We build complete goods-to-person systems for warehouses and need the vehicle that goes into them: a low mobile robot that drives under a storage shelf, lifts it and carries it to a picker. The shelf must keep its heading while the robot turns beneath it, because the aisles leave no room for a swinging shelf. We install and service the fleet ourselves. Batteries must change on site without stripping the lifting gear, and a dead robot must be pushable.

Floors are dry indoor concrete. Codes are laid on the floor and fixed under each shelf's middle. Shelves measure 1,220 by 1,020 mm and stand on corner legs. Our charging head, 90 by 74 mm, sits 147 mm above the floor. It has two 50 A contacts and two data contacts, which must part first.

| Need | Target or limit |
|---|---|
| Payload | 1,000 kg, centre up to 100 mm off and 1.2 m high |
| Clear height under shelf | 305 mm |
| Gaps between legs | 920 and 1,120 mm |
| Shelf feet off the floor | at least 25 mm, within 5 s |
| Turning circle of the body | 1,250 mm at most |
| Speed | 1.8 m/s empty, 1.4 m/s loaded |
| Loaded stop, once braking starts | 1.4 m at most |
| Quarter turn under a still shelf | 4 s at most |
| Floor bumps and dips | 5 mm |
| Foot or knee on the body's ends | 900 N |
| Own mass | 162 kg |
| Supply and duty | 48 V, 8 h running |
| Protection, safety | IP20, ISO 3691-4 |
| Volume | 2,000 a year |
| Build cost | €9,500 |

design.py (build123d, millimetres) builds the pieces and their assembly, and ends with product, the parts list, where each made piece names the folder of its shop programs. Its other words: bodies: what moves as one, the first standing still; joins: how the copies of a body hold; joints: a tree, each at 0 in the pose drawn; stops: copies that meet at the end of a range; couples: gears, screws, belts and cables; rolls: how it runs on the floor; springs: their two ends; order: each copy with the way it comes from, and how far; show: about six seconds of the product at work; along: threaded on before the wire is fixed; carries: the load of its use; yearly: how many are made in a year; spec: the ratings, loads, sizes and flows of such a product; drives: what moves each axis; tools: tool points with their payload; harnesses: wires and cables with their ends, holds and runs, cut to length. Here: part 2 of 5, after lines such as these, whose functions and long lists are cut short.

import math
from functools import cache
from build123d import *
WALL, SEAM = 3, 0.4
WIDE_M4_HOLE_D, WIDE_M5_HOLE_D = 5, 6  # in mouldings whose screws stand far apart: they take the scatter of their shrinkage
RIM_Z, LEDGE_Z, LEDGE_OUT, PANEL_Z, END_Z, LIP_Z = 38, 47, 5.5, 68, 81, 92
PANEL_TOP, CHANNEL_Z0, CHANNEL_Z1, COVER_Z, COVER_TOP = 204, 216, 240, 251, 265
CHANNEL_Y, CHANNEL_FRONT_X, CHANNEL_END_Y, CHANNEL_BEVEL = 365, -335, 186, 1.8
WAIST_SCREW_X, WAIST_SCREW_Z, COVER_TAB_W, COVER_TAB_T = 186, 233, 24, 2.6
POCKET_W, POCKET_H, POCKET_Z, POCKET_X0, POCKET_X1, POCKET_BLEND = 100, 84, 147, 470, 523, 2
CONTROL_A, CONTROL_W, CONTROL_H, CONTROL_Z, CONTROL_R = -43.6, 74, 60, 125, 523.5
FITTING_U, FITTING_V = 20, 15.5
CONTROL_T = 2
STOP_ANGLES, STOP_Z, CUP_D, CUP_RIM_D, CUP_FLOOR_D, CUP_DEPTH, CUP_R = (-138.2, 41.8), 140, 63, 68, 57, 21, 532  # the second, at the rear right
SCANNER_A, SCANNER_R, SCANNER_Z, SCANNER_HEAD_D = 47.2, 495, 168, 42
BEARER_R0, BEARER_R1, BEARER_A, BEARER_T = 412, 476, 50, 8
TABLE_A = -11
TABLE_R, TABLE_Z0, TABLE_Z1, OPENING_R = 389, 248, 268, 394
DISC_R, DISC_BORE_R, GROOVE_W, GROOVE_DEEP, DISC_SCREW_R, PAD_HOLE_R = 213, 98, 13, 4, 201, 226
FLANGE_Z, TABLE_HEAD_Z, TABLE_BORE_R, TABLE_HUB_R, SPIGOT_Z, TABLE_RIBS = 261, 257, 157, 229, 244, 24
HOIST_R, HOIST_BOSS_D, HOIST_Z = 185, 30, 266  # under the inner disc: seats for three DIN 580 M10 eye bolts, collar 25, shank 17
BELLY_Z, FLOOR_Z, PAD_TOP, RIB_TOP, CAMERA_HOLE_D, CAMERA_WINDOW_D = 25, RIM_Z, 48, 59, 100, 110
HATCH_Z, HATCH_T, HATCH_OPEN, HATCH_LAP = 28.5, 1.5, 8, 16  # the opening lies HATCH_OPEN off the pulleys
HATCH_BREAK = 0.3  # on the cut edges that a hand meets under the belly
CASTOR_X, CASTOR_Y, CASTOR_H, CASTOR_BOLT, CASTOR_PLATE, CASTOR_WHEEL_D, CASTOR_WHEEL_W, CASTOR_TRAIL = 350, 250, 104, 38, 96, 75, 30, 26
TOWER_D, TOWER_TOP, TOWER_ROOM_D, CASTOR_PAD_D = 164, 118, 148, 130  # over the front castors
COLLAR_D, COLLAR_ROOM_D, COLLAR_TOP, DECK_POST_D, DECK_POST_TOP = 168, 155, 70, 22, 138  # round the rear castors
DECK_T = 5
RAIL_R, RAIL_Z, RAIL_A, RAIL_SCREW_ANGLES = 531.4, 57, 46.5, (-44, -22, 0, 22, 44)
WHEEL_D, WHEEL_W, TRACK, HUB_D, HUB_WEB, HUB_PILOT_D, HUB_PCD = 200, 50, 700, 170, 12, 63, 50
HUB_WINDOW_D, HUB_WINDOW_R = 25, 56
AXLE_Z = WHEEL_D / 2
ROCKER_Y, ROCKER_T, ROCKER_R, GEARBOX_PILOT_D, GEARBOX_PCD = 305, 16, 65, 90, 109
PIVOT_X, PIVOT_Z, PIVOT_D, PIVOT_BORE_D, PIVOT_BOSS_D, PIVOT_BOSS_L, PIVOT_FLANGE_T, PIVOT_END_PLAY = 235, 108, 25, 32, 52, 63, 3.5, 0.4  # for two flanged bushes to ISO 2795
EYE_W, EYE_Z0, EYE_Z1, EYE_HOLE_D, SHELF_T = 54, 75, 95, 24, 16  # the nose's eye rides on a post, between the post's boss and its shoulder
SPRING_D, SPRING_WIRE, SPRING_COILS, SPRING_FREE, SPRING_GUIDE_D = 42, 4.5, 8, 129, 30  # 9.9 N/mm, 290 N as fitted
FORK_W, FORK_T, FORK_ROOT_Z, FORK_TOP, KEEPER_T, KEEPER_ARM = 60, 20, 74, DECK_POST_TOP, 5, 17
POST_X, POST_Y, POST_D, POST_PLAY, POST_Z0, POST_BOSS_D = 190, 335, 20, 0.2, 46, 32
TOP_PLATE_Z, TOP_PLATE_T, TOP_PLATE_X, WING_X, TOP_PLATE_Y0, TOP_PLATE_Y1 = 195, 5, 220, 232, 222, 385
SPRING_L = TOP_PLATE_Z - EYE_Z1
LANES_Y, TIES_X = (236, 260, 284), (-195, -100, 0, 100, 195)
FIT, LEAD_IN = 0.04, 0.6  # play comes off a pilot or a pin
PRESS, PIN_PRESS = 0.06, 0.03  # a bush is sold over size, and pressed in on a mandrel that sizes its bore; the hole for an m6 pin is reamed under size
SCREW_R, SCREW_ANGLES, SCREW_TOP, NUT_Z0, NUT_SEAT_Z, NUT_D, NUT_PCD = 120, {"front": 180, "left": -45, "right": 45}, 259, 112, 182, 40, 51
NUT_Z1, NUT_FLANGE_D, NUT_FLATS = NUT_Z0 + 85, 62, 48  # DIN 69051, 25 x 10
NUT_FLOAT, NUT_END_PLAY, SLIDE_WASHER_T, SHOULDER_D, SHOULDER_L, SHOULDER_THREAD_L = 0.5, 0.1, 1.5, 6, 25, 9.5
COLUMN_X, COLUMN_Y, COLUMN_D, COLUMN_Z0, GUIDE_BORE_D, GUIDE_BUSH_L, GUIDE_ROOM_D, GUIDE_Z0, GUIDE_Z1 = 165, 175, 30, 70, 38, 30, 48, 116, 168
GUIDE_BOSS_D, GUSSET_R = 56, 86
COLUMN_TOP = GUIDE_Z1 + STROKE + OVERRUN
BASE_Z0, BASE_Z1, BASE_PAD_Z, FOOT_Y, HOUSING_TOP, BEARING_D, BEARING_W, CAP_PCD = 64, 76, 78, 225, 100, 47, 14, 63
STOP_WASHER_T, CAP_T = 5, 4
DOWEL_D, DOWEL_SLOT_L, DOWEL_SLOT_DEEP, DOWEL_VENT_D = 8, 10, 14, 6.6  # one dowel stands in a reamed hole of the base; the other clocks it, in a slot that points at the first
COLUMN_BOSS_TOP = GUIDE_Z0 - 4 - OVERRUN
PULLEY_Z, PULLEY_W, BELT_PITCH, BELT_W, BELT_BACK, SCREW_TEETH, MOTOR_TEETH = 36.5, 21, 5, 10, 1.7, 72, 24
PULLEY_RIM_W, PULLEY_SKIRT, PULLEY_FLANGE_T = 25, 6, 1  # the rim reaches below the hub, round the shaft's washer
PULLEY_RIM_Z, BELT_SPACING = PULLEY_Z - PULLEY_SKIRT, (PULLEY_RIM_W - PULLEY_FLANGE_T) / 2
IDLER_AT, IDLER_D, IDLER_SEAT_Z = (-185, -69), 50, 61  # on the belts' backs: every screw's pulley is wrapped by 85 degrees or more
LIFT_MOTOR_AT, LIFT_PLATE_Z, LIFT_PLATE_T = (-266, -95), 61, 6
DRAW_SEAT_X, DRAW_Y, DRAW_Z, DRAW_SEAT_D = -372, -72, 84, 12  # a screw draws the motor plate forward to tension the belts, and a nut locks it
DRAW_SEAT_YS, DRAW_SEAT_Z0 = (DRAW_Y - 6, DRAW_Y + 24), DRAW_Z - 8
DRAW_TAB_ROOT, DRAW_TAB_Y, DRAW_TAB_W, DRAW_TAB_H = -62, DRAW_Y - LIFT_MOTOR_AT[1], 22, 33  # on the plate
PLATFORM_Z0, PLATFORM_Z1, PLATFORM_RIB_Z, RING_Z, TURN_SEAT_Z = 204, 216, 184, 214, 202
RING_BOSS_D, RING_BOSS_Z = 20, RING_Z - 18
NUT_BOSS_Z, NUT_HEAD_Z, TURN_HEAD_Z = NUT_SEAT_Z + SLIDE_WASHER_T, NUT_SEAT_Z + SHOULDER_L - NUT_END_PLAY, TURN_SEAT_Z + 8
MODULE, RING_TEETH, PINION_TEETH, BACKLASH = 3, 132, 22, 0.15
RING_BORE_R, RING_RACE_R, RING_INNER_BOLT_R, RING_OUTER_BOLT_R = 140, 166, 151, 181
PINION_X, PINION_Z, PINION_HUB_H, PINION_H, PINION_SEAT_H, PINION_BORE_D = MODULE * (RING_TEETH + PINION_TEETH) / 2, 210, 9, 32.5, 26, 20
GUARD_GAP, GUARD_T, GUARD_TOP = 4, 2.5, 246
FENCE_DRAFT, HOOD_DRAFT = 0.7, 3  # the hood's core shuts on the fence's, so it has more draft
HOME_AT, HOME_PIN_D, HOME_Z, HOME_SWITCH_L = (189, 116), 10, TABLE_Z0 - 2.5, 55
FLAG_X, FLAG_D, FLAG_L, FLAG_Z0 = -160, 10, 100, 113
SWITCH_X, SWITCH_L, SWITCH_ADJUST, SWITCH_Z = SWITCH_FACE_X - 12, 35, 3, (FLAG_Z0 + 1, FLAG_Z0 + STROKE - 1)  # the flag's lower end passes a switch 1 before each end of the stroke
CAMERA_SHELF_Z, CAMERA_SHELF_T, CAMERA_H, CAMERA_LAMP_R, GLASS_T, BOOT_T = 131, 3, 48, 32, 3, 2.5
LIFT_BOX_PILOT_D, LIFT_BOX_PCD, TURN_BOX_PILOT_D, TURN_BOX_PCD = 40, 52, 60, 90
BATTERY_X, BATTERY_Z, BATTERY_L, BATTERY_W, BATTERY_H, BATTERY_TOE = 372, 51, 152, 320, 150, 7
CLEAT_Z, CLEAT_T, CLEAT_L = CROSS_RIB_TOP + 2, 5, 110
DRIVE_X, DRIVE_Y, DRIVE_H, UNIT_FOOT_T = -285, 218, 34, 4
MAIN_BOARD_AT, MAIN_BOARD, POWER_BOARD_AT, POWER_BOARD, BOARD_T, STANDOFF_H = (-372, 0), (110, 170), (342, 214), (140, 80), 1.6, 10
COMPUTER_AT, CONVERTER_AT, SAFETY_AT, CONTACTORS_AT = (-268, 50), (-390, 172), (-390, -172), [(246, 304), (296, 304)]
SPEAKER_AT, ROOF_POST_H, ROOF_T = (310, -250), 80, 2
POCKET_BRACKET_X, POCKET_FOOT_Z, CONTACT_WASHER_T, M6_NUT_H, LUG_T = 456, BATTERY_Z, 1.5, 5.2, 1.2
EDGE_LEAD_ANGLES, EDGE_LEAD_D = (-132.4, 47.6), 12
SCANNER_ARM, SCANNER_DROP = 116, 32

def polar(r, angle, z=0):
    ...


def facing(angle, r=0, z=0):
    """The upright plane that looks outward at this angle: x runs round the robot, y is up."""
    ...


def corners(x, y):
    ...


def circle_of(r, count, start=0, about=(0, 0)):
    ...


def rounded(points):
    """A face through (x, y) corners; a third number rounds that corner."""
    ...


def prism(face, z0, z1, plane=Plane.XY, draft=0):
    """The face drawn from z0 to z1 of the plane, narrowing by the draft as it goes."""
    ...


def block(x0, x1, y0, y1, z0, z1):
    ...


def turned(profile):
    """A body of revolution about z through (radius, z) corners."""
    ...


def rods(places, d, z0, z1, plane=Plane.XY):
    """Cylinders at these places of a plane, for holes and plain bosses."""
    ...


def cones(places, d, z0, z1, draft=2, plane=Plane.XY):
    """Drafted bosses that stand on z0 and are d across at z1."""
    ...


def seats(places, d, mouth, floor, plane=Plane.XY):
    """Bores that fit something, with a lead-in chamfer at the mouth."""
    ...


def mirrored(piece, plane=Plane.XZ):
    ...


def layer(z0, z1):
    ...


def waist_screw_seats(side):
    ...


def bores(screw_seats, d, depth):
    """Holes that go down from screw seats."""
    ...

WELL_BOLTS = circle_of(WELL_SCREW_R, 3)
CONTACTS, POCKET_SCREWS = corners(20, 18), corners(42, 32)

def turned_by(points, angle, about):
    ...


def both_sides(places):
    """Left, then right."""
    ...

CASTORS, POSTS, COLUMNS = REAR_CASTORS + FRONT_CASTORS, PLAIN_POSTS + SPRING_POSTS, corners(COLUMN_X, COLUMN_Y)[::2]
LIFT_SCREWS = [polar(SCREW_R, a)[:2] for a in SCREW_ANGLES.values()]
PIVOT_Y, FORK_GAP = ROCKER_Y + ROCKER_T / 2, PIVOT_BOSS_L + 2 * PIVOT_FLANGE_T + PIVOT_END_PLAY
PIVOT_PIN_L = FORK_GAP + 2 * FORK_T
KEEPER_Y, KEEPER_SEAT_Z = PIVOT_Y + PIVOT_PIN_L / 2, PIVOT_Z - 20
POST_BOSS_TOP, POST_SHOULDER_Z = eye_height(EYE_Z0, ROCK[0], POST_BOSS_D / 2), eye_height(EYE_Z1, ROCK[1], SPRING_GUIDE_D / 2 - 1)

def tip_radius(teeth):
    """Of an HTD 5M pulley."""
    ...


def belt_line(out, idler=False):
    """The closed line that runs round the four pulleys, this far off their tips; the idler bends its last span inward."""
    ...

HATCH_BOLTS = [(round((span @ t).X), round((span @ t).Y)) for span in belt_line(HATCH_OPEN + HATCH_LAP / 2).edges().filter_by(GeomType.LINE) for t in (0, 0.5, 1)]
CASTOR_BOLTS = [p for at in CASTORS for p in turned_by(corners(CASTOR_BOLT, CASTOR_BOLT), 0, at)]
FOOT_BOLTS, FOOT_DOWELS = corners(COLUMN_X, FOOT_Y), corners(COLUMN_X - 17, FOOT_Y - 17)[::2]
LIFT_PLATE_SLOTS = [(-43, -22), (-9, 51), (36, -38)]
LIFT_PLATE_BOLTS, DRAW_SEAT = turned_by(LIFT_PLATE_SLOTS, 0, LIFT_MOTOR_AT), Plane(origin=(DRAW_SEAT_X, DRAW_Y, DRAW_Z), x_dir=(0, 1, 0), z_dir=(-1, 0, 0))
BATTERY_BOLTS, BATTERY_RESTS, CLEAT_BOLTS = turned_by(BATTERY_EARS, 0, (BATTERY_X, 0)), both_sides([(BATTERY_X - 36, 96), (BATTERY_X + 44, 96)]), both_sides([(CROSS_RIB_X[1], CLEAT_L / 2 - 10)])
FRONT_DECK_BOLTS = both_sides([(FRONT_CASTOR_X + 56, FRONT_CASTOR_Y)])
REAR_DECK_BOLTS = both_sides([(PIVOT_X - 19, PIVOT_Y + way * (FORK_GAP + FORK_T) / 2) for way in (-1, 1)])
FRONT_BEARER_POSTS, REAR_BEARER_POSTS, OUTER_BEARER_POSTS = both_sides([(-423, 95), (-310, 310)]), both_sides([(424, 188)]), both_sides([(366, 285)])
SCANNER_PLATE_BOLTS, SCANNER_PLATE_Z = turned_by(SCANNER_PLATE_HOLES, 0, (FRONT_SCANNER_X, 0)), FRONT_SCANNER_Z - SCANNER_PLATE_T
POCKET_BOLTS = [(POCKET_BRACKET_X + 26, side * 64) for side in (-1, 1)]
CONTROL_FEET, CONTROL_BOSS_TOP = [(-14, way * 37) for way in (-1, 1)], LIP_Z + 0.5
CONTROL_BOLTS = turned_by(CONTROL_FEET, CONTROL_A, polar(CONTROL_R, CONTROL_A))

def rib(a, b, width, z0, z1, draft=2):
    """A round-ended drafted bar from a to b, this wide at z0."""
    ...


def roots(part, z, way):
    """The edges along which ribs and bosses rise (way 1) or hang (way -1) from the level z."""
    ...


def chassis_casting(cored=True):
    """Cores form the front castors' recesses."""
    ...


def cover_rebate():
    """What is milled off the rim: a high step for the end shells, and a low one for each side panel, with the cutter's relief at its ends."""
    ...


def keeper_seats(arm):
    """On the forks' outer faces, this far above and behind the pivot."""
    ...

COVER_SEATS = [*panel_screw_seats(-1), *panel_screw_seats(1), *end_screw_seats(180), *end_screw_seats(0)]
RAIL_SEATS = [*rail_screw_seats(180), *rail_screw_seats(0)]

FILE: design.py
EDGE_LEAD_SEATS = [facing(a, RAIL_R, RAIL_Z) for a in EDGE_LEAD_ANGLES]
CHASSIS_TAPS = [  # places, thread, top, depth
    (CASTOR_BOLTS[8:], 8, TOWER_TOP, 20), (FRONT_DECK_BOLTS + FRONT_BEARER_POSTS, 6, TOWER_TOP, 20), (REAR_DECK_BOLTS + REAR_BEARER_POSTS, 6, DECK_POST_TOP, 14),
    (CLEAT_BOLTS, 6, CLEAT_Z, 14), (SCANNER_PLATE_BOLTS, 6, SCANNER_PLATE_Z, 15),
    (BATTERY_BOLTS, 8, BATTERY_Z, 15), (LIFT_PLATE_BOLTS, 8, LIFT_PLATE_Z, 18), (POCKET_BOLTS, 6, POCKET_FOOT_Z, 19), (CONTROL_BOLTS, 4, CONTROL_BOSS_TOP, 11),
]


def make_chassis():
    with BuildPart() as chassis:
        add(chassis_casting())
        add(cover_rebate(), mode=Mode.SUBTRACT)
        add([hole for places, d, top, depth in CHASSIS_TAPS for hole in rods(places, d, top - depth, top + 1)], mode=Mode.SUBTRACT)
        add(seats(POSTS, POST_D + POST_PLAY, POST_BOSS_TOP, POST_Z0) + rods(POSTS, 11, 20, 60) + seats(POSTS, 20, BELLY_Z, POST_Z0 - 10), mode=Mode.SUBTRACT)
        add(rods(HATCH_BOLTS, 4, BELLY_Z, FLOOR_Z + 1) + seats(FOOT_DOWELS, DOWEL_D - PIN_PRESS, BELLY_Z, PAD_TOP + 1) + seats(FOOT_BOLTS, 10, BELLY_Z, PAD_TOP + 1), mode=Mode.SUBTRACT)
        for side in (-1, 1):  # the forks' faces, and the pins' bores, reamed in line
            add([block(PIVOT_X - FORK_W, PIVOT_X + FORK_W, *sorted((side * y0, side * y1)), z, FORK_TOP + 1)
                 for y0, y1, z in ((PIVOT_Y - FORK_GAP / 2, PIVOT_Y + FORK_GAP / 2, FORK_ROOT_Z), (KEEPER_Y, KEEPER_Y + 10, KEEPER_SEAT_Z))], mode=Mode.SUBTRACT)
        add(bores(keeper_seats(0), PIVOT_D, PIVOT_PIN_L + 6) + bores(keeper_seats(KEEPER_ARM), 6, 13), mode=Mode.SUBTRACT)
        add(rib(*((DRAW_SEAT_X - DRAW_SEAT_D / 2, y) for y in DRAW_SEAT_YS), DRAW_SEAT_D, DRAW_SEAT_Z0, TOWER_TOP, 0), mode=Mode.SUBTRACT)
        add(bores([DRAW_SEAT], 6.6, 20), mode=Mode.SUBTRACT)
        add(bores(COVER_SEATS, 5, 14) + bores(RAIL_SEATS, 4, 17) + bores(EDGE_LEAD_SEATS, EDGE_LEAD_D, 17), mode=Mode.SUBTRACT)
    return chassis.part


def make_belt_hatch():
    with BuildPart() as hatch:
        with BuildSketch():
            add(Face(belt_line(HATCH_OPEN + HATCH_LAP)))
            Circle(CAMERA_HOLE_D / 2, mode=Mode.SUBTRACT)
            with Locations(*HATCH_BOLTS):
                Circle(2.25, mode=Mode.SUBTRACT)
        extrude(amount=HATCH_T)
        underside = hatch.faces().sort_by(Axis.Z)[0]
        chamfer([edge for wire in underside.wires().sort_by(SortBy.LENGTH)[-2:] for edge in wire.edges()], HATCH_BREAK)
    return hatch.part


BOOT_Z, LAMP_Z = HATCH_Z + GLASS_T, CAMERA_SHELF_Z - CAMERA_SHELF_T - CAMERA_H


def make_camera_boot():
    """Bonded on the glass, its neck is stretched 5% over the floor camera's lamp, and shuts belt dust and grease out of the view."""
    foot, neck = CAMERA_WINDOW_D / 2, CAMERA_LAMP_R - 1.6
    return turned([(foot - 6, BOOT_Z), (foot, BOOT_Z), (foot - 0.2, BOOT_Z + BOOT_T), (foot - 4, BOOT_Z + BOOT_T, 1), (neck + 4.2, LAMP_Z - 4), (neck + 3.8, LAMP_Z + 8),
                   (neck + 2.4, LAMP_Z + 8), (neck, LAMP_Z + 5), (neck + 0.1, LAMP_Z - 4)])


def make_castor_plate():
    with BuildPart() as plate:
        add(prism(rounded([(x, y, 10) for x, y in corners(CASTOR_PLATE / 2, CASTOR_PLATE / 2)]), CASTOR_H - 5, CASTOR_H))
        add(turned([(0, CASTOR_H - 24), (10, CASTOR_H - 24), (10, CASTOR_H - 14), (38, CASTOR_H - 14), (38, CASTOR_H - 4), (0, CASTOR_H - 4)]))
        add(rods(corners(CASTOR_BOLT, CASTOR_BOLT), 9, CASTOR_H - 6, CASTOR_H + 1), mode=Mode.SUBTRACT)
    return plate.part


def make_castor_fork():
    axle = (CASTOR_TRAIL, CASTOR_WHEEL_D / 2)
    with BuildPart() as fork:
        add(turned([(10.05, CASTOR_H - 25), (40, CASTOR_H - 25, 3), (40, CASTOR_H - 14.05), (10.05, CASTOR_H - 14.05)]))
        add(prism(rounded([(-26, CASTOR_H - 24.5), (axle[0] - 14, axle[1] - 15, 12), (axle[0] + 16, axle[1] - 15, 12), (36, CASTOR_H - 24.5)]), -7, 7, Plane.XZ))
        add(rods([axle], 12.1, -8, 8, Plane.XZ), mode=Mode.SUBTRACT)
    return fork.part


def make_castor_wheels():
    # The two wheels run on bearings of their own; they are drawn as one with the axle
    r, out = CASTOR_WHEEL_D / 2, 8 + CASTOR_WHEEL_W
    half = [(6, 7.2), (12, 7.2), (12, 8), (r, 8, 3), (r, out, 3), (r - 10, out), (r - 12, out - 3), (9, out - 3), (9, out), (0, out)]
    return turned(half + [(p[0], -p[1], *p[2:]) for p in half[::-1]])


# ======== Drive units

GEARBOX_BOLTS, HUB_BOLTS = circle_of(GEARBOX_PCD / 2, 8, 22.5), circle_of(HUB_PCD / 2, 8)
ROCKER_PIVOT, BOSS_ENDS = [(PIVOT_X, PIVOT_Z - AXLE_Z)], [(ROCKER_T + way * PIVOT_BOSS_L) / 2 for way in (-1, 1)]
SHELF_Y, SHELF_X, SHELF_REACH = CASTOR_H - AXLE_Z, (CASTOR_X - CASTOR_PLATE / 2, CASTOR_X + CASTOR_PLATE / 2), ROCKER_Y - CASTOR_Y + CASTOR_PLATE / 2
SHELF_BOLTS = turned_by(corners(CASTOR_BOLT, CASTOR_BOLT), 0, (CASTOR_X, CASTOR_Y - ROCKER_Y))
SHELF_SEAT = (SHELF_X[0] - 3, SHELF_X[1] + 25, -SHELF_REACH - 15, -4)  # the milled face over the castor's plate, in x and z
ROCKER_EYE, EYE_FACES, EYE_SEATS_D = [(-POST_X, POST_Y - ROCKER_Y)], (EYE_Z0 - AXLE_Z, EYE_Z1 - AXLE_Z), (POST_BOSS_D + 6, SPRING_D + 1)


def rocker_casting(stock=0):
    """The left one. The gearbox's face lies on z = 0, the axle is z, and y is up."""
    pivot_y, low, high = ROCKER_PIVOT[0][1], EYE_FACES[0] - 3.5, EYE_FACES[1] + 4.5
    nose, tail, back = -POST_X - EYE_W / 2, CASTOR_X + 32, SHELF_Y + SHELF_T + 2
    web = [(nose, low, 4), (-130, low, 60), (-80, -38, 40), (-36, -ROCKER_R, 40), (36, -ROCKER_R, 40), (108, pivot_y - 42, 40), (PIVOT_X + 20, pivot_y - 32, 40), (tail, -8, 6),
           (tail, back), (CASTOR_X - 10, back), (PIVOT_X + 20, pivot_y + 25, 40), (PIVOT_X - 50, pivot_y + 25, 60), (36, ROCKER_R, 40), (-36, ROCKER_R, 40), (-85, 10, 30),
           (-140, high, 60), (nose, high, 4)]
    eye = [(nose, low, 4), (nose + EYE_W, low, 4), (nose + EYE_W, high, 4), (nose, high, 4)]
    shelf = [(PIVOT_X, SHELF_Y - 5), (SHELF_X[1], SHELF_Y - 5), (SHELF_X[1], back), (PIVOT_X, back)]
    gusset = [(PIVOT_X - 1, -16), (PIVOT_X + 42, -16, 20), (SHELF_SEAT[0] - 6, -72, 15), (SHELF_SEAT[0] - 4, -SHELF_REACH - 1), (PIVOT_X - 1, -SHELF_REACH - 1)]
    with BuildPart() as rocker:
        # The castor's shelf reaches inboard, and runs on to the boss as a gusset
        add(prism(rounded(shelf), 0, -SHELF_REACH, draft=1.2))
        add(prism(rounded(gusset), -30, 30, Plane.XZ), mode=Mode.SUBTRACT)
        add(prism(rounded(web), 0, ROCKER_T, draft=2))
        add([cones(ROCKER_PIVOT, PIVOT_BOSS_D, 0, end + math.copysign(stock, end))[0] for end in BOSS_ENDS])
        add(prism(rounded(eye), 0, ROCKER_EYE[0][1] + EYE_W / 2, draft=2))
        if stock:
            add(cones([(0, 0)], 2 * ROCKER_R - 4, 0, -stock))
    return rocker.part


@cache
def make_rocker_left():
    x0, x1, z0, z1 = SHELF_SEAT
    with BuildPart() as rocker:
        add(rocker_casting())
        add(seats([(0, 0)], GEARBOX_PILOT_D, 0, 20) + rods(GEARBOX_BOLTS, 6, -1, 20), mode=Mode.SUBTRACT)
        add([seats(ROCKER_PIVOT, PIVOT_BORE_D, end, ROCKER_T / 2)[0] for end in BOSS_ENDS], mode=Mode.SUBTRACT)
        add(prism(rounded([(x0, z0), (x1, z0), (x1, z1), (x0, z1, 10)]), -SHELF_Y, 10, Plane.XZ), mode=Mode.SUBTRACT)
        add(rods(SHELF_BOLTS, 8, -30, 0, Plane.XZ), mode=Mode.SUBTRACT)
        add(rods(ROCKER_EYE, EYE_SEATS_D[0], -EYE_FACES[0], 40, Plane.XZ) + rods(ROCKER_EYE, EYE_SEATS_D[1], -10, -EYE_FACES[1], Plane.XZ), mode=Mode.SUBTRACT)
        add(rods(ROCKER_EYE, EYE_HOLE_D, -10, 40, Plane.XZ), mode=Mode.SUBTRACT)
    return rocker.part


def make_rocker_right():
    return mirrored(make_rocker_left(), Plane.YZ)


def make_pivot_keeper():
    """Screwed to the pin's end and to the fork: the pin can neither turn nor wander."""
    arm = math.hypot(KEEPER_ARM, KEEPER_ARM)
    with BuildPart() as keeper:
        with BuildSketch():
            add(rounded([(-16, -17, 12), (arm + 10, -9, 8), (arm + 10, 9, 8), (-16, 17, 12)]))
            Circle(5.25, mode=Mode.SUBTRACT)
            with Locations((arm, 0)):
                Circle(3.3, mode=Mode.SUBTRACT)
        extrude(amount=KEEPER_T)
    return keeper.part


HUB_RIM_R, HUB_BORE_R, HUB_SEAT = HUB_D / 2 - 7, 15, 3


def make_wheel_hub():
    """Flat on the gearbox's side: drawn off its pilot, the wheel drops out of its well."""
    with BuildPart() as hub:
        add(turned([(HUB_BORE_R, HUB_SEAT), (HUB_PILOT_D / 2, HUB_SEAT), (HUB_PILOT_D / 2, 0), (HUB_D / 2, 0), (HUB_D / 2, WHEEL_W),
                    (HUB_RIM_R, WHEEL_W), (HUB_RIM_R - 1.5, HUB_WEB - 2, 4), (38, HUB_WEB - 2), (36, HUB_WEB), (HUB_BORE_R, HUB_WEB)]))
        add(rods(HUB_BOLTS, 6.6, 0, WHEEL_W) + rods(circle_of(HUB_WINDOW_R, 6), HUB_WINDOW_D, 0, WHEEL_W), mode=Mode.SUBTRACT)
    return hub.part


def make_tyre():
    r, foot = WHEEL_D / 2, HUB_D / 2
    return turned([(foot, 0), (r - 0.5, 0, 4), (r, WHEEL_W / 2), (r - 0.5, WHEEL_W, 4), (foot, WHEEL_W)])


END_THREAD_L = 28


def tapped_shaft(d, length):
    """Tapped M10 at both ends."""
    with BuildPart() as shaft:
        Cylinder(d / 2, length, align=(Align.CENTER, Align.CENTER, Align.MIN))
        chamfer(shaft.edges().filter_by(GeomType.CIRCLE), 1)
        add(rods([(0, 0)], 10, 0, END_THREAD_L) + rods([(0, 0)], 10, length - END_THREAD_L, length), mode=Mode.SUBTRACT)
    return shaft.part


def make_pivot_pin():
    return tapped_shaft(PIVOT_D - FIT, PIVOT_PIN_L)


def make_top_plate_post():
    return tapped_shaft(POST_D, TOP_PLATE_Z - POST_Z0)


def make_spring_post():
    """It carries the top plate and guides the spring; its shoulder is the rocker's upper stop."""
    foot, r, shoulder, length = POST_D / 2, SPRING_GUIDE_D / 2, POST_SHOULDER_Z - POST_Z0, TOP_PLATE_Z - POST_Z0
    with BuildPart() as post:
        add(turned([(0, 0), (foot - 1, 0), (foot, 1), (foot, shoulder, 0.4), (r - 1, shoulder), (r, shoulder + 1), (r, length - 1), (r - 1, length), (0, length)]))
        add(rods([(0, 0)], 10, 0, END_THREAD_L) + rods([(0, 0)], 10, length - END_THREAD_L, length), mode=Mode.SUBTRACT)
    return post.part


def make_rocker_spring():
    return tube(SPRING_D - 2 * SPRING_WIRE, SPRING_D, SPRING_L)


def tube(bore, d, height):
    with BuildPart() as ring:
        with BuildSketch():
            Circle(d / 2)
            Circle(bore / 2, mode=Mode.SUBTRACT)
        extrude(amount=height)
    return ring.part


def flanged_bush(bore, d, length, flange_d, flange_t):
    """The flange stands on z = 0."""
    return turned([(bore / 2, flange_t - length), (d / 2 - 0.5, flange_t - length), ((d + PRESS) / 2, flange_t - length + 0.5), ((d + PRESS) / 2, 0), (flange_d / 2, 0),
                   (flange_d / 2, flange_t), (bore / 2, flange_t)])


# ======== Lift

CAP_BOLTS = [p for at in LIFT_SCREWS for p in circle_of(CAP_PCD / 2, 4, 45, at)]
NUT_HOLES = [polar(NUT_PCD / 2, a)[:2] for a in (45, 90, 135, 225, 270, 315)]
NUT_BOLTS = [p for at, angle in zip(LIFT_SCREWS, SCREW_ANGLES.values()) for p in turned_by(NUT_HOLES, angle, at)]
CAMERA_FEET, SWITCH_FEET = corners(20, 72), [(SWITCH_X - 18, side * 11) for side in (-1, 1)]
BASE_TOOLING_HOLES, PLATFORM_TOOLING_HOLES = both_sides([(-114, 102), (152, 70)]), corners(100, 195)
BASE_BOSSES = [(COLUMNS, 54, COLUMN_BOSS_TOP), (LIFT_SCREWS, 78, HOUSING_TOP), (FOOT_BOLTS, 22, BASE_PAD_Z), (CAMERA_FEET, 18, HOUSING_TOP), (SWITCH_FEET, 18, BASE_PAD_Z)]
IDLER_BOSS_D = 26


@cache
def lift_base_casting(stock=0):
    x, y = LIFT_SCREWS[2]
    foot = [(COLUMN_X - 33, COLUMN_Y, 30), (COLUMN_X - 33, FOOT_Y + 24, 30), (COLUMN_X + 33, FOOT_Y + 24, 30), (COLUMN_X + 33, COLUMN_Y - 20, 30)]
    rear = [(x - 42, 88, 4), (x - 42, y + 42, 34), (x + 10, y + 42, 10), *foot, (166, 60, 30), (112, 30, 20)]
    front = [(-88, 88, 20), *((-p[0], *p[1:]) for p in foot)]
    nose = [(-172, 60, 15), (SWITCH_X - 34, 26, 10), (SWITCH_X - 34, IDLER_AT[1] - 10, 15), (-184, -100, 15)]
    with BuildPart() as base:
        add(prism(rounded(rear[::-1] + front + nose + [(p[0], -p[1], p[2]) for p in front[::-1] + rear]), BASE_Z0, BASE_Z1, draft=2))
        for places, d, top in BASE_BOSSES:
            add(cones(places, d, BASE_Z1 - 1, top))
        add(cones([IDLER_AT], IDLER_BOSS_D, BASE_Z0, IDLER_SEAT_Z - stock))
        # Ribs from each bearing housing to its feet, and round the camera from housing to housing
        add(rib((x, 24 - y), (x, y - 24), 22, BASE_Z1 - 1, HOUSING_TOP - 2))
        for side in (-1, 1):
            for a, b in (((-SCREW_R - 7, 24), (-COLUMN_X, COLUMN_Y)), ((x + 16, y + 18), (COLUMN_X, COLUMN_Y)), ((x - 24, CAMERA_FEET[0][1]), (-SCREW_R - 17, CAMERA_FEET[0][1]))):
                add(rib((a[0], side * a[1]), (b[0], side * b[1]), 22, BASE_Z1 - 1, HOUSING_TOP - 2))
        for sx, sy in corners(1, 1):
            add(rib((sx * COLUMN_X, sy * COLUMN_Y), (sx * COLUMN_X, sy * (FOOT_Y - 10)), 60, BASE_Z0, PAD_TOP - stock))
        add(cones([(0, 0)], 96, BASE_Z1 + 1, BASE_Z0 - 1), mode=Mode.SUBTRACT)
    return base.part


def dowel_slot():
    with BuildSketch() as slot:
        with Locations(FOOT_DOWELS[1]):
            SlotOverall(DOWEL_SLOT_L, DOWEL_D + FIT, rotation=math.degrees(math.atan2(FOOT_DOWELS[0][1], FOOT_DOWELS[0][0])))
    return slot.sketch


def make_lift_base():
    with BuildPart() as base:
        add(lift_base_casting())
        add(seats(COLUMNS, COLUMN_D, COLUMN_BOSS_TOP, COLUMN_Z0) + rods(COLUMNS, 11, 30, COLUMN_Z0 + 1) + rods(COLUMNS, 20, 30, COLUMN_Z0 - 11), mode=Mode.SUBTRACT)
        add(seats(LIFT_SCREWS, BEARING_D, HOUSING_TOP, HOUSING_TOP - 2 * BEARING_W) + rods(LIFT_SCREWS, 40, 50, 80), mode=Mode.SUBTRACT)  # two 7204 bearings
        add(rods(FOOT_BOLTS, 11, 30, 90) + rods(CAP_BOLTS + CAMERA_FEET, 5, HOUSING_TOP - 12, 110) + rods(SWITCH_FEET, 5, 60, 90), mode=Mode.SUBTRACT)
        add([*rods(FOOT_DOWELS[:1], DOWEL_D, 30, 90), *rods(FOOT_DOWELS[1:], DOWEL_VENT_D, 30, 90), prism(dowel_slot(), PAD_TOP - 1, PAD_TOP + DOWEL_SLOT_DEEP)], mode=Mode.SUBTRACT)
        add(rods(BASE_TOOLING_HOLES, 6.6, 60, 90) + rods([IDLER_AT], 10, 50, 90), mode=Mode.SUBTRACT)
    return base.part


def make_idler_stud():
    foot, top = PULLEY_RIM_Z - 0.5, PULLEY_RIM_Z + PULLEY_RIM_W - 0.4
    with BuildPart() as stud:
        add(turned([(0, foot), (10, foot), (10, foot + 0.9), (8.5, foot + 0.9), (8.5, top), (11, top), (11, IDLER_SEAT_Z), (5, IDLER_SEAT_Z), (5, BASE_Z1 - 1), (4, BASE_Z1), (0, BASE_Z1)]))
        add(prism(polygon_of(8, 6), foot, foot + 7), mode=Mode.SUBTRACT)
    return stud.part


def make_bearing_cap():
    with BuildPart() as cap:
        with BuildSketch():
            Circle(38.5)
            Circle(20, mode=Mode.SUBTRACT)
            with PolarLocations(CAP_PCD / 2, 4, 45):
                Circle(2.75, mode=Mode.SUBTRACT)
        extrude(amount=CAP_T)
    return cap.part


def make_guide_column():
    return tapped_shaft(COLUMN_D - FIT, COLUMN_TOP - COLUMN_Z0)


def make_stop_washer():
    return tube(10.5, 44, STOP_WASHER_T)


def lift_plate_face(tab_end):
    """The lift motor's plate seen from above, with its tab drawn out to tab_end."""
    y0, y1 = DRAW_TAB_Y - DRAW_TAB_W / 2, DRAW_TAB_Y + DRAW_TAB_W / 2
    with BuildSketch() as plate:
        add(rounded([(-60, -36, 10), (-10, -53, 20), (53, -53, 10), (53, -20, 10), (36, 26, 20), (9, 66, 10), (-28, 66, 10), (-42, y1, 6), (tab_end, y1), (tab_end, y0), (-50, y0, 4), (-60, -10, 10)]))
        Circle(LIFT_BOX_PILOT_D / 2 + 0.15, mode=Mode.SUBTRACT)
        with PolarLocations(LIFT_BOX_PCD / 2, 4, 45):
            Circle(2.75, mode=Mode.SUBTRACT)
        with Locations(*LIFT_PLATE_SLOTS):
            SlotOverall(17, 9, mode=Mode.SUBTRACT)  # along the belts' pull
    return plate.sketch


DRAW_TAB_FACE = Plane(origin=(DRAW_TAB_ROOT - 2 * LIFT_PLATE_T, DRAW_TAB_Y, DRAW_Z - LIFT_PLATE_Z), x_dir=(0, 1, 0), z_dir=(-1, 0, 0))


def make_lift_motor_plate():
    t, x = LIFT_PLATE_T, DRAW_TAB_ROOT - 1.5 * LIFT_PLATE_T
    tab = folded([(DRAW_TAB_ROOT + 2, t / 2), (x, t / 2), (x, DRAW_TAB_H)], t, DRAW_TAB_W)
    with BuildPart() as plate:
        add(prism(lift_plate_face(DRAW_TAB_ROOT + 1), 0, t))
        with Locations((0, DRAW_TAB_Y)):
            add(tab)
        add(bores([DRAW_TAB_FACE], 6, t + 1), mode=Mode.SUBTRACT)
    return plate.part


RING_BOLTS, TABLE_BOLTS = circle_of(RING_INNER_BOLT_R, 12, 15), circle_of(RING_OUTER_BOLT_R, 12, 15)
TURN_BOX_BOLTS = circle_of(TURN_BOX_PCD / 2, 4, 45, (PINION_X, 0))
PLATFORM_BOSSES = [(COLUMNS, GUIDE_BOSS_D, GUIDE_Z0), (LIFT_SCREWS, 66, NUT_BOSS_Z), ([(PINION_X, 0)], 110, TURN_SEAT_Z)]
PLATFORM_HOLE_D, GUARD_BOLTS = 160, [*corners(195, 92), (PINION_X + 49, 0)]

NUT_ROOM_D, SHOULDER_HOLE_D = NUT_D + 2 * NUT_FLOAT, SHOULDER_D + 2 * NUT_FLOAT


@cache
def platform_casting():
    x, y = COLUMN_X + 34, COLUMN_Y + 34
    with BuildPart() as platform:
        add(prism(rounded([(x, y, 33), (-x, y, 33), (-x, -y, 33), (x, -y, 33), (x, -84, 20), (PINION_X + 59, -44, 45), (PINION_X + 59, 44, 45), (x, 84, 20)]), PLATFORM_Z1, PLATFORM_Z0, draft=2))
        for places, d, end in PLATFORM_BOSSES:
            add(cones(places, d, PLATFORM_Z0 + 1, end))
        add(cones(RING_BOLTS, RING_BOSS_D, PLATFORM_Z0 + 1, RING_BOSS_Z))
        # The ribs deepen into gussets at the two guide bosses
        gusset = turned([(0, GUIDE_Z0 + 6), (GUIDE_BOSS_D / 2 - 2, GUIDE_Z0 + 6), (GUSSET_R, PLATFORM_RIB_Z + 1), (0, PLATFORM_RIB_Z + 1)])
        depth = layer(PLATFORM_RIB_Z, PLATFORM_Z1).fuse(*(Pos(*place) * gusset for place in COLUMNS))
        for side in (-1, 1):
            for a, b in (((-SCREW_R - 6, 20), (-COLUMN_X, COLUMN_Y)), (LIFT_SCREWS[2], (COLUMN_X, COLUMN_Y - 6)), ((6 - COLUMN_X, COLUMN_Y - 3), (COLUMN_X - 6, COLUMN_Y - 3))):
                add(rib((a[0], side * a[1]), (b[0], side * b[1]), 16, PLATFORM_Z0 + 1, GUIDE_Z0) & depth)
        add(cones([(0, 0)], PLATFORM_HOLE_D, PLATFORM_Z0 - 1, PLATFORM_Z1 + 1), mode=Mode.SUBTRACT)
    return platform.part


def make_lift_platform():
    with BuildPart() as platform:
        add(platform_casting())
        add(rods([(0, 0)], 2 * RING_RACE_R, RING_Z, 220), mode=Mode.SUBTRACT)  # the slewing ring's pilot
        add(seats(COLUMNS, GUIDE_BORE_D, GUIDE_Z0, 220) + rods(LIFT_SCREWS, 28, 160, 220) + seats([(PINION_X, 0)], TURN_BOX_PILOT_D, TURN_SEAT_Z, 220), mode=Mode.SUBTRACT)
        add(rods(COLUMNS, GUIDE_ROOM_D, GUIDE_Z1, 220) + rods([(FLAG_X, 0)], FLAG_D - PIN_PRESS, 200, 220) + seats(LIFT_SCREWS, NUT_ROOM_D, NUT_BOSS_Z, NUT_Z1 + 1), mode=Mode.SUBTRACT)
        add(rods(NUT_BOLTS, SHOULDER_HOLE_D, 160, 220) + rods(TURN_BOX_BOLTS + PLATFORM_TOOLING_HOLES, 6.6, 160, 220), mode=Mode.SUBTRACT)
        add(rods(NUT_BOLTS, 11, NUT_HEAD_Z, 220) + rods(TURN_BOX_BOLTS, 11, TURN_HEAD_Z, 220), mode=Mode.SUBTRACT)
        add(rods(RING_BOLTS, 8, RING_BOSS_Z - 3, 220) + rods(WELL_BOLTS + GUARD_BOLTS, 4, 200, 220) + rods([HOME_AT], 12.5, 200, 220), mode=Mode.SUBTRACT)
    return platform.part


def keyway(bore, width, z0, z1):
    """DIN 6885 hub keyway, toward +x."""
    return block(0, bore / 2 + width / 2 - 0.2, -width / 2, width / 2, z0, z1)


def parallel_key(width, length, shaft_d):
    """DIN 6885 A, as it lies on the +x side of a shaft along z, with its middle on z = 0."""
    with BuildPart() as key:
        with BuildSketch(Plane.YZ.offset(shaft_d / 2 - width / 2 - 0.5)):
            SlotOverall(length, width, rotation=90)
        extrude(amount=width)
    return key.part


PULLEY_BORE_D = 16
PULLEY_MIDDLE = PULLEY_Z + PULLEY_W / 2


def make_ball_screw():
    end, shoulder = (PULLEY_BORE_D - 0.02) / 2, PULLEY_Z + PULLEY_W
    with BuildPart() as screw:
        add(turned([(4, PULLEY_Z + 0.5), (end - 0.5, PULLEY_Z + 0.5), (end, PULLEY_Z + 1), (end, shoulder), (10, shoulder), (10, HOUSING_TOP), (14, HOUSING_TOP), (14, HOUSING_TOP + 6),
                    (12.45, HOUSING_TOP + 6), (12.45, SCREW_TOP - 1), (11.5, SCREW_TOP), (0, SCREW_TOP), (0, PULLEY_Z + 18), (4, PULLEY_Z + 18)]))
        add(Pos(0, 0, PULLEY_MIDDLE) * parallel_key(5, 16, PULLEY_BORE_D), mode=Mode.SUBTRACT)
        add(prism(polygon_of(10, 6), SCREW_TOP - 10, SCREW_TOP), mode=Mode.SUBTRACT)  # a key holds it here while the lock nut and shaft screw are tightened
    return screw.part


def make_ball_nut():
    r, flange = (NUT_D - FIT) / 2, NUT_FLANGE_D / 2
    with BuildPart() as nut:
        add(turned([(12.5, NUT_Z0), (r, NUT_Z0), (r, NUT_SEAT_Z - 12), (flange, NUT_SEAT_Z - 12), (flange, NUT_SEAT_Z), (r, NUT_SEAT_Z), (r, NUT_Z1 - 1), (r - 1, NUT_Z1), (12.5, NUT_Z1)]))
        add(block(-NUT_FLATS / 2, NUT_FLATS / 2, -40, 40, 100, 200), mode=Mode.INTERSECT)
        add(rods(NUT_HOLES, 5, NUT_SEAT_Z - 13, NUT_SEAT_Z + 1), mode=Mode.SUBTRACT)
    return nut.part


def make_slide_washer():
    with BuildPart() as washer:
        with BuildSketch():
            Circle(NUT_FLANGE_D / 2)
            Rectangle(NUT_FLATS, NUT_FLANGE_D + 2, mode=Mode.INTERSECT)
            Circle(NUT_D / 2 + 0.2, mode=Mode.SUBTRACT)
            with Locations(*NUT_HOLES):
                Circle(SHOULDER_D / 2 + 0.3, mode=Mode.SUBTRACT)
        extrude(amount=SLIDE_WASHER_T)
    return washer.part


def make_lock_nut():
    with BuildPart() as nut:
        add(turned([(10, 0), (14, 0), (16, -2), (16, -10), (10, -10)]))
        with PolarLocations(16, 4):
            Box(4, 4, 30, mode=Mode.SUBTRACT)
    return nut.part


def pulley(teeth, flanged):
    """The hub stands on z = 0."""
    r = tip_radius(teeth)
    with BuildPart() as wheel:
        with BuildSketch(Plane.XY.offset(-PULLEY_SKIRT)):
            Circle(r)
            with PolarLocations(r - 0.6, teeth):
                Circle(1.55, mode=Mode.SUBTRACT)
        extrude(amount=PULLEY_RIM_W)
        add(rods([(0, 0)], 30, 0, PULLEY_W))
        if flanged:
            add([rods([(0, 0)], 2 * r + 6, z, z + PULLEY_FLANGE_T)[0] for z in (k * BELT_SPACING - PULLEY_SKIRT for k in range(3))])
            add([turned([(18, z), (r - 9, z), (r - 9, z + 6), (18, z + 6)]) for z in (0, PULLEY_RIM_W - PULLEY_SKIRT - 6)], mode=Mode.SUBTRACT)
        add(rods([(0, 0)], 2 * (r - 9) if flanged else 25, -PULLEY_SKIRT, 0), mode=Mode.SUBTRACT)
        add([*rods([(0, 0)], PULLEY_BORE_D, -1, 30), keyway(PULLEY_BORE_D, 5, -1, 30)], mode=Mode.SUBTRACT)
    return wheel.part


def make_lift_belt():
    with BuildPart() as belt:  # drawn without its teeth
        extrude(Face(belt_line(BELT_BACK, True), [belt_line(0.02, True)]), BELT_W, dir=(0, 0, 1))
    return belt.part


# ======== Turntable

def gear_face(teeth):
    """Involute teeth of 20 degrees, the first on +x."""
    pitch, pressure = MODULE * teeth / 2, math.radians(20)
    base, root, tip = pitch * math.cos(pressure), pitch - 1.25 * MODULE, pitch + MODULE

    def half_angle(r):
        roll = math.acos(base / r)
        return math.degrees((math.pi * MODULE / 2 - BACKLASH) / (2 * pitch) + math.tan(pressure) - pressure - math.tan(roll) + roll)

    start = max(base + 0.1, root + 0.3 * MODULE)
    flank = [(r, half_angle(r)) for r in (start, (start + tip) / 2 - 0.3, tip)]
    foot = flank[0][1] + math.degrees(0.3 * MODULE / root)
    blend = (root + (start - root) * 0.3, flank[0][1] + (foot - flank[0][1]) * 0.35)
    edges = []
    for a in (360 * k / teeth for k in range(teeth)):
        for way in (-1, 1):
            edges.append(Edge.make_three_point_arc(*[polar(r, a + way * h) for r, h in flank]))
            edges.append(Edge.make_three_point_arc(*[polar(r, a + way * h) for r, h in ((root, foot), blend, flank[0])]))
        edges += [Edge.make_line(polar(tip, a - flank[2][1]), polar(tip, a + flank[2][1])), Edge.make_line(polar(root, a + foot), polar(root, a + 360 / teeth - foot))]
    return Face(Wire.combine(edges)[0])


PINION_HUB_D, PINION_RECESS_D = 38, 30


def make_pinion():
    with BuildPart() as pinion:
        extrude(Pos(0, 0, PINION_HUB_H) * gear_face(PINION_TEETH), PINION_H - PINION_HUB_H, dir=(0, 0, 1))
        add(rods([(0, 0)], PINION_HUB_D, 0, PINION_HUB_H))
        add(rods([(0, 0)], PINION_RECESS_D, PINION_SEAT_H, PINION_H), mode=Mode.SUBTRACT)
        add([*rods([(0, 0)], PINION_BORE_D, 0, PINION_H), keyway(PINION_BORE_D, 6, 0, PINION_H)], mode=Mode.SUBTRACT)
    return pinion.part


GUARD_ROOMS = [([(x, 0)], MODULE * (teeth + 2) + 2 * GUARD_GAP) for x, teeth in ((0, RING_TEETH), (PINION_X, PINION_TEETH))]


def pinion_room():
    with BuildPart() as room:
        add(cones(*GUARD_ROOMS[1], PLATFORM_Z1 - 1, GUARD_TOP - GUARD_T, HOOD_DRAFT))
        fillet(room.edges().sort_by(Axis.Z)[-1], GUARD_T / 2)
    return room.part


def make_gear_guard():
    """A fence round the ring's teeth that ends 2 under the table, and a hood over the pinion: it keeps fingers and cables out, and grease in."""
    with BuildPart() as guard:
        for (place, d), lean in zip(GUARD_ROOMS, (FENCE_DRAFT, HOOD_DRAFT)):
            add(cones(place, d + 2 * GUARD_T, PLATFORM_Z1, GUARD_TOP, lean))
        fillet(guard.edges(Select.NEW), GUARD_T / 2)
        add([rib((0.9 * x, 0.9 * y), (x, y), 14, PLATFORM_Z1, PLATFORM_Z1 + GUARD_T, 0) for x, y in GUARD_BOLTS])
        fillet(roots(guard.part, PLATFORM_Z1 + GUARD_T, 1), GUARD_T / 2)
        add([*cones(*GUARD_ROOMS[0], GUARD_TOP + 1, PLATFORM_Z1 - 1, FENCE_DRAFT), pinion_room()], mode=Mode.SUBTRACT)
        add(rods(GUARD_BOLTS, WIDE_M4_HOLE_D, PLATFORM_Z1 - 1, PLATFORM_Z1 + 4), mode=Mode.SUBTRACT)
    return guard.part


def make_slewing_inner_ring():
    r = RING_RACE_R - FIT
    with BuildPart() as ring:  # the row of balls is drawn as a bead
        add(turned([(RING_BORE_R, RING_Z), (r - 0.5, RING_Z), (r, RING_Z + 0.5), (r, 226), (r + 5, 231, 3), (r, 236), (r, 242), (RING_BORE_R, 242)]))
        add(rods(RING_BOLTS, 9, 210, 250), mode=Mode.SUBTRACT)
        add(rods(RING_BOLTS, 14.5, RING_Z + 19, 250), mode=Mode.SUBTRACT)
    return ring.part


def make_slewing_outer_ring():
    r = RING_RACE_R + 1
    with BuildPart() as ring:
        extrude(Pos(0, 0, RING_Z + 6) * gear_face(RING_TEETH), TABLE_Z0 - RING_Z - 6, dir=(0, 0, 1))
        add(turned([(0, 210), (r, 210), (r, 226.9), (r + 4.1, 231, 3), (r, 235.1), (r, 250), (0, 250)]), mode=Mode.SUBTRACT)
        add(rods(TABLE_BOLTS, 8, TABLE_Z0 - 20, 250), mode=Mode.SUBTRACT)
    return ring.part


HOME_FLAG = polar(math.hypot(*HOME_AT), math.degrees(math.atan2(HOME_AT[1], HOME_AT[0])) - TABLE_A)[:2]
HOIST_EYES = circle_of(HOIST_R, 3, 30)


def table_casting(stock=0):
    spigot_r = RING_RACE_R + 1 - FIT
    hub = [(TABLE_BORE_R, SPIGOT_Z), (spigot_r + stock, SPIGOT_Z), (spigot_r + 1.2 * stock, TABLE_Z0 - stock), (TABLE_HUB_R - 0.1 * stock, TABLE_Z0 - stock)]
    with BuildPart() as table:
        add(turned([*hub, (TABLE_HUB_R + 1.3, FLANGE_Z, 3), (TABLE_R - 10, FLANGE_Z, 3), (TABLE_R - 9, TABLE_Z0 + 0.5), (TABLE_R - 0.5, TABLE_Z0 + 0.5), (TABLE_R, FLANGE_Z), (TABLE_R - 0.3, TABLE_Z1),
                    (DISC_R + 1.5, TABLE_Z1), (DISC_R + 1, FLANGE_Z), (TABLE_BORE_R - 0.6, FLANGE_Z)]))
        spoke = prism(rounded([(TABLE_HUB_R - 4, -8), (TABLE_R - 4, -8), (TABLE_R - 4, 8), (TABLE_HUB_R - 4, 8)]), FLANGE_Z + 1, TABLE_Z0 + 1, draft=3)
        with PolarLocations(0, TABLE_RIBS):
            add(spoke)
        fillet([edge for edge in roots(table.part, FLANGE_Z, -1) if TABLE_HUB_R < (edge @ 0.5 - (0, 0, FLANGE_Z)).length < TABLE_R - 5], 2.5)
        add(cones(HOIST_EYES, HOIST_BOSS_D, FLANGE_Z, HOIST_Z))
    return table.part


def make_turntable():
    with BuildPart() as table:
        add(table_casting())
        add(rods(TABLE_BOLTS, 9, 240, 270) + rods(circle_of(DISC_SCREW_R, 6), 4, 240, 270) + rods([HOME_FLAG], HOME_PIN_D - PIN_PRESS, 240, TABLE_Z0 + 15), mode=Mode.SUBTRACT)
        add(rods(TABLE_BOLTS, 15, TABLE_HEAD_Z, 270), mode=Mode.SUBTRACT)
        add(rods(HOIST_EYES, 10, 240, 270), mode=Mode.SUBTRACT)
    return table.part


# ======== Sheet metal

def folded(path, t, width):
    """A strip along y, bent at a radius of one thickness; path is its middle line in x and z."""
    with BuildPart() as strip:
        with BuildSketch(Plane.XZ):
            ways = [(Vector(b) - Vector(a)).normalized() for a, b in zip(path, path[1:])]
            sides = []
            for hand in (1, -1):
                side = []
                for k, p in enumerate(path):
                    before, after = ways[max(k - 1, 0)], ways[min(k, len(ways) - 1)]
                    turn, across = before.cross(after).Z, (before + after) / (1 + before.dot(after))
                    point = (p[0] - hand * across.Y * t / 2, p[1] + hand * across.X * t / 2)
                    side.append((*point, t if hand * turn > 0 else 2 * t) if abs(turn) > 0.01 else point)
                sides += side[::hand]
            add(rounded(sides))
        extrude(amount=width / 2, both=True)
    return strip.part


CAMERA_HOLES = corners(14, 36)
SCANNER_AT = polar(SCANNER_R, SCANNER_A)[:2]
SCANNER_FEET = [(-SCANNER_ARM, way * 10) for way in (-1, 1)]
SCANNER_SCREWS = [(way * 15, 0) for way in (-1, 1)]
TAB_W, TAB_TOP = 28, WAIST_SCREW_Z + 8
TAB_ROOT = CHANNEL_Y - WALL - COVER_TAB_T - 2 * TOP_PLATE_T
TOP_PLATE_TAPS = [(5, [(way * x, y) for way in (-1, 1) for x, y in turned_by(SCANNER_FEET, 0, SCANNER_AT)])]


def top_plate_face(tab_end):
    """The right top plate seen from above, with its two tabs drawn out to tab_end."""
    x0, x1 = WAIST_SCREW_X - TAB_W / 2, WAIST_SCREW_X + TAB_W / 2
    relief = TAB_ROOT - 6
    half = [(TOP_PLATE_X, TOP_PLATE_Y0, 6), (TOP_PLATE_X, relief - 12, 6), (WING_X, relief, 6), (WING_X, TOP_PLATE_Y1, 6), (x1 + 7, TOP_PLATE_Y1, 6), (x1 + 7, relief, 3), (x1, relief, 3),
            (x1, tab_end), (x0, tab_end), (x0, relief, 3), (120, relief, 10), (64, 319, 10)]
    with BuildSketch() as plate:
        add(rounded(half + [(-p[0], *p[1:]) for p in half[::-1]]))
        with Locations(*POSTS[1::2]):
            Circle(5.25, mode=Mode.SUBTRACT)
        with Locations([(x, y + way * 7) for x in TIES_X for y in LANES_Y for way in (-1, 1)]):
            SlotOverall(12, 5, mode=Mode.SUBTRACT)  # a cable tie goes round each bridge
    return plate.sketch


def make_top_plate():
    t, y = TOP_PLATE_T, TAB_ROOT + 1.5 * TOP_PLATE_T
    tab = folded([(TAB_ROOT - 2, TOP_PLATE_Z + t / 2), (y, TOP_PLATE_Z + t / 2), (y, TAB_TOP)], t, TAB_W)
    with BuildPart() as plate:
        add(prism(top_plate_face(TAB_ROOT - 1), TOP_PLATE_Z, TOP_PLATE_Z + t))
        with Locations([Location((way * WAIST_SCREW_X, 0, 0), 90) for way in (-1, 1)]):
            add(tab)
        add([hole for d, places in TOP_PLATE_TAPS for hole in rods(places, d, 190, 210)] + bores(waist_screw_seats(1), 5, 12), mode=Mode.SUBTRACT)
    return plate.part


BRACKETS = {  # middle line, thickness, width, and holes as (leg of the line, x or z along it, y, diameter or a slot's length and width)
    "scanner": ([(-SCANNER_ARM - 10, SCANNER_DROP + 1.5), (-40, SCANNER_DROP + 1.5), (-40, -1.5), (22, -1.5)], 3, 36,
                [(0, x, y, 5.5) for x, y in SCANNER_FEET] + [(2, x, y, 3.4) for x, y in SCANNER_SCREWS]),
    "camera": ([(-82, HOUSING_TOP + 1.5), (-50, HOUSING_TOP + 1.5), (-50, CAMERA_SHELF_Z - 1.5), (50, CAMERA_SHELF_Z - 1.5), (50, HOUSING_TOP + 1.5), (82, HOUSING_TOP + 1.5)], CAMERA_SHELF_T, 60,
               [(4 * (y > 0), y, x, 5.5) for x, y in CAMERA_FEET] + [(2, x, y, 4) for y, x in CAMERA_HOLES]),
    "switch": ([(SWITCH_X - 27, BASE_PAD_Z + 1), (SWITCH_X - 1, BASE_PAD_Z + 1), (SWITCH_X - 1, SWITCH_Z[1] + 14)], 2, 38,
               [(0, x, y, 5.5) for x, y in SWITCH_FEET] + [(1, z, 0, (12.5 + 2 * SWITCH_ADJUST, 12.5)) for z in SWITCH_Z]),
    "pocket": ([(POCKET_BRACKET_X + 37, POCKET_FOOT_Z + 1.5), (POCKET_BRACKET_X - 1.5, POCKET_FOOT_Z + 1.5), (POCKET_BRACKET_X - 1.5, POCKET_Z + 46)], 3, 150,
               [(0, x, y, 6.6) for x, y in POCKET_BOLTS] + [(1, POCKET_Z + z, y, 3.2) for y, z in POCKET_SCREWS] + [(1, POCKET_Z, 0, 80)]),
    "control": ([(-21, LIP_Z + 1.5), (-1, LIP_Z + 1.5), (-1, CONTROL_Z + CONTROL_H / 2 + 4)], CONTROL_T, 88,
                [(0, x, y, 4.5) for x, y in CONTROL_FEET] + [(1, CONTROL_Z + FITTING_V, way * FITTING_U, 19.2) for way in (-1, 1)] + [(1, CONTROL_Z - FITTING_V, way * FITTING_U, 14.2) for way in (-1, 1)]),
}


def bracket_hole(path, leg, along, y):
    """The plane in the middle of the sheet at a hole."""
    (x0, z0), (_, z1) = path[leg], path[leg + 1]
    return Plane(origin=(along, y, z0)) if z0 == z1 else Plane(origin=(x0, y, along), x_dir=(0, 0, 1), z_dir=(1, 0, 0))


def hole_face(size):
    with BuildSketch() as hole:
        if isinstance(size, tuple):
            SlotOverall(*size)
        else:
            Circle(size / 2)
    return hole.sketch


def bracket(name):
    path, t, width, holes = BRACKETS[name]
    with BuildPart() as part:
        add(folded(path, t, width))
        add([prism(hole_face(d), -t, t, bracket_hole(path, leg, along, y)) for leg, along, y, d in holes], mode=Mode.SUBTRACT)
    return part.part


def make_scanner_bracket():
    return bracket("scanner")


def make_camera_bracket():
    return bracket("camera")


def make_switch_bracket():
    return bracket("switch")


def make_pocket_bracket():
    return bracket("pocket")


def make_control_plate():
    return bracket("control")


def board_holes(size):
    return corners(size[0] / 2 - 5, size[1] / 2 - 5)


DRIVES_AT = [(DRIVE_X, -DRIVE_Y), (DRIVE_X, DRIVE_Y)]
DRIVE_FEET, COMPUTER_FEET, CONVERTER_FEET, SAFETY_FEET, CONTACTOR_FEET = corners(40, 65), corners(28, 66), [(0, -52), (0, 52)], [(0, -54), (0, 54)], [(0, -27), (0, 27)]
FRONT_UNIT_BOLTS = [p for at, feet in (*((at, DRIVE_FEET) for at in DRIVES_AT), (COMPUTER_AT, COMPUTER_FEET), (CONVERTER_AT, CONVERTER_FEET), (SAFETY_AT, SAFETY_FEET)) for p in turned_by(feet, 0, at)]
CONTACTOR_BOLTS = [p for at in CONTACTORS_AT for p in turned_by(CONTACTOR_FEET, 0, at)]
SPEAKER_FEET = [(-44, 0), (44, 0)]
SPEAKER_BOLTS = turned_by(SPEAKER_FEET, 0, SPEAKER_AT)
MAIN_HOLES = board_holes(MAIN_BOARD) + [(way * (MAIN_BOARD[0] / 2 - 5), 26) for way in (-1, 1)]
POWER_HOLES = board_holes(POWER_BOARD) + [(0, way * (POWER_BOARD[1] / 2 - 5)) for way in (-1, 1)]
MAIN_POSTS, POWER_POSTS = turned_by(MAIN_HOLES, 0, MAIN_BOARD_AT), turned_by(POWER_HOLES, 0, POWER_BOARD_AT)
CASE_FEET = corners(20, 101)
CASE_BOLTS = turned_by(CASE_FEET, 0, MAIN_BOARD_AT)
FRONT_SCANNER_SCREWS = corners(28, 28)
REAR_DECK_X, REAR_DECK_Y, EDGE_TIE_X = 207, 367, 276
CASE_H = 32
BRACKETS["case"] = ([(-108, 0.75), (-90, 0.75), (-90, CASE_H - 0.75), (90, CASE_H - 0.75), (90, 0.75), (108, 0.75)], 1.5, 66, [(4 * (y > 0), y, x, 4.5) for x, y in CASE_FEET])


def stop_backing(angle, outline):
    """A deck's nose, 1 behind a stop cup: it takes the blow on the button off the side panel."""
    tip = CUP_R - CUP_DEPTH - 3
    return [(x, y, 3) for x, y in turned_by([(tip - back, u) for back, u in outline], angle, (0, 0))]


DECKS = {  # outline, plain holes, tapped holes
    "front": ([(-226, 326, 8), (-350, 326, 8), (-432, 236, 8), (-432, -236, 8),
               *stop_backing(STOP_ANGLES[0], [(26, -14), (0, -14), (0, 14)]), (-347, -326, 8), (-226, -326, 8),
               # Round the lift motor, with room for a key on the three screws of its plate
               (-226, -140, 4), (-316, -140, 6), (-316, -106, 6), (-307, -97, 6), (-307, -54, 6), (-283, -54, 3), (-283, -36, 6), (-268, -36, 6), (-268, -54, 3), (-226, -54, 4)],
              FRONT_DECK_BOLTS + FRONT_BEARER_POSTS, [(3, MAIN_POSTS), (4, FRONT_UNIT_BOLTS + CASE_BOLTS)]),
    "power": ([(268, 170, 8), (436, 170, 6), (436, 198, 6), (416, 214, 8), (416, 276, 8), *stop_backing(STOP_ANGLES[1], [(0, -34), (0, -18), (68, -18), (68, 14)]), (310, 340, 8),
               (288, REAR_DECK_Y, 8), (REAR_DECK_X, REAR_DECK_Y, 6), (REAR_DECK_X, 257, 6), (268, 232, 20)],
              [*REAR_DECK_BOLTS[2:], REAR_BEARER_POSTS[1], OUTER_BEARER_POSTS[1], (EDGE_TIE_X, REAR_DECK_Y - 9)], [(3, POWER_POSTS), (4, CONTACTOR_BOLTS)]),
    "speaker": ([(272, -206, 8), (416, -174, 8), (440, -174, 6), (410, -262, 8), (374, -300, 8), (322, -304, 8), (266, -REAR_DECK_Y, 8), (REAR_DECK_X, -REAR_DECK_Y, 6), (REAR_DECK_X, -257, 8)],
                [*REAR_DECK_BOLTS[:2], REAR_BEARER_POSTS[0], OUTER_BEARER_POSTS[0]], [(4, SPEAKER_BOLTS)]),
}


def deck_face(name):
    with BuildSketch() as face:
        add(rounded(DECKS[name][0]))
        with Locations(*DECKS[name][1]):
            Circle(3.3, mode=Mode.SUBTRACT)
    return face.sketch


def deck(name):
    with BuildPart() as plate:
        extrude(deck_face(name), DECK_T)
        add([hole for d, places in DECKS[name][2] for hole in rods(places, d, -1, DECK_T + 1)], mode=Mode.SUBTRACT)
    return plate.part


def make_front_deck():
    return deck("front")


def make_power_deck():
    return deck("power")


def make_speaker_deck():
    return deck("speaker")


def make_power_roof():
    """Keeps what falls through the gap round the table off the 48 V board and the contactors' studs."""
    with BuildPart() as roof:
        with BuildSketch():
            add(rounded([(264, 166, 6), (415, 166, 6), (415, 262, 6), (354, 274, 6), (346, 323, 6), (224, 323, 6), (224, 276, 6), (264, 250, 6)]))
            with Locations(*POWER_POSTS[:4]):
                Circle(1.7, mode=Mode.SUBTRACT)
        extrude(amount=ROOF_T)
    return roof.part


BEARER_Z = COVER_Z - BEARER_T


def make_cover_bearer():
    """Drawn at the rear; it has the holes for either end."""
    with BuildPart() as bearer:
        with BuildSketch() as plate:
            Circle(BEARER_R1)
            Circle(BEARER_R0, mode=Mode.SUBTRACT)
            add(rounded([(0, 0), polar(900, -BEARER_A)[:2], polar(900, BEARER_A)[:2]]), mode=Mode.INTERSECT)
            fillet(plate.vertices(), 4)
            with Locations(*REAR_BEARER_POSTS, *OUTER_BEARER_POSTS, *turned_by(FRONT_BEARER_POSTS, 180, (0, 0))):
                Circle(3.3, mode=Mode.SUBTRACT)
        extrude(amount=BEARER_T)
    return bearer.part
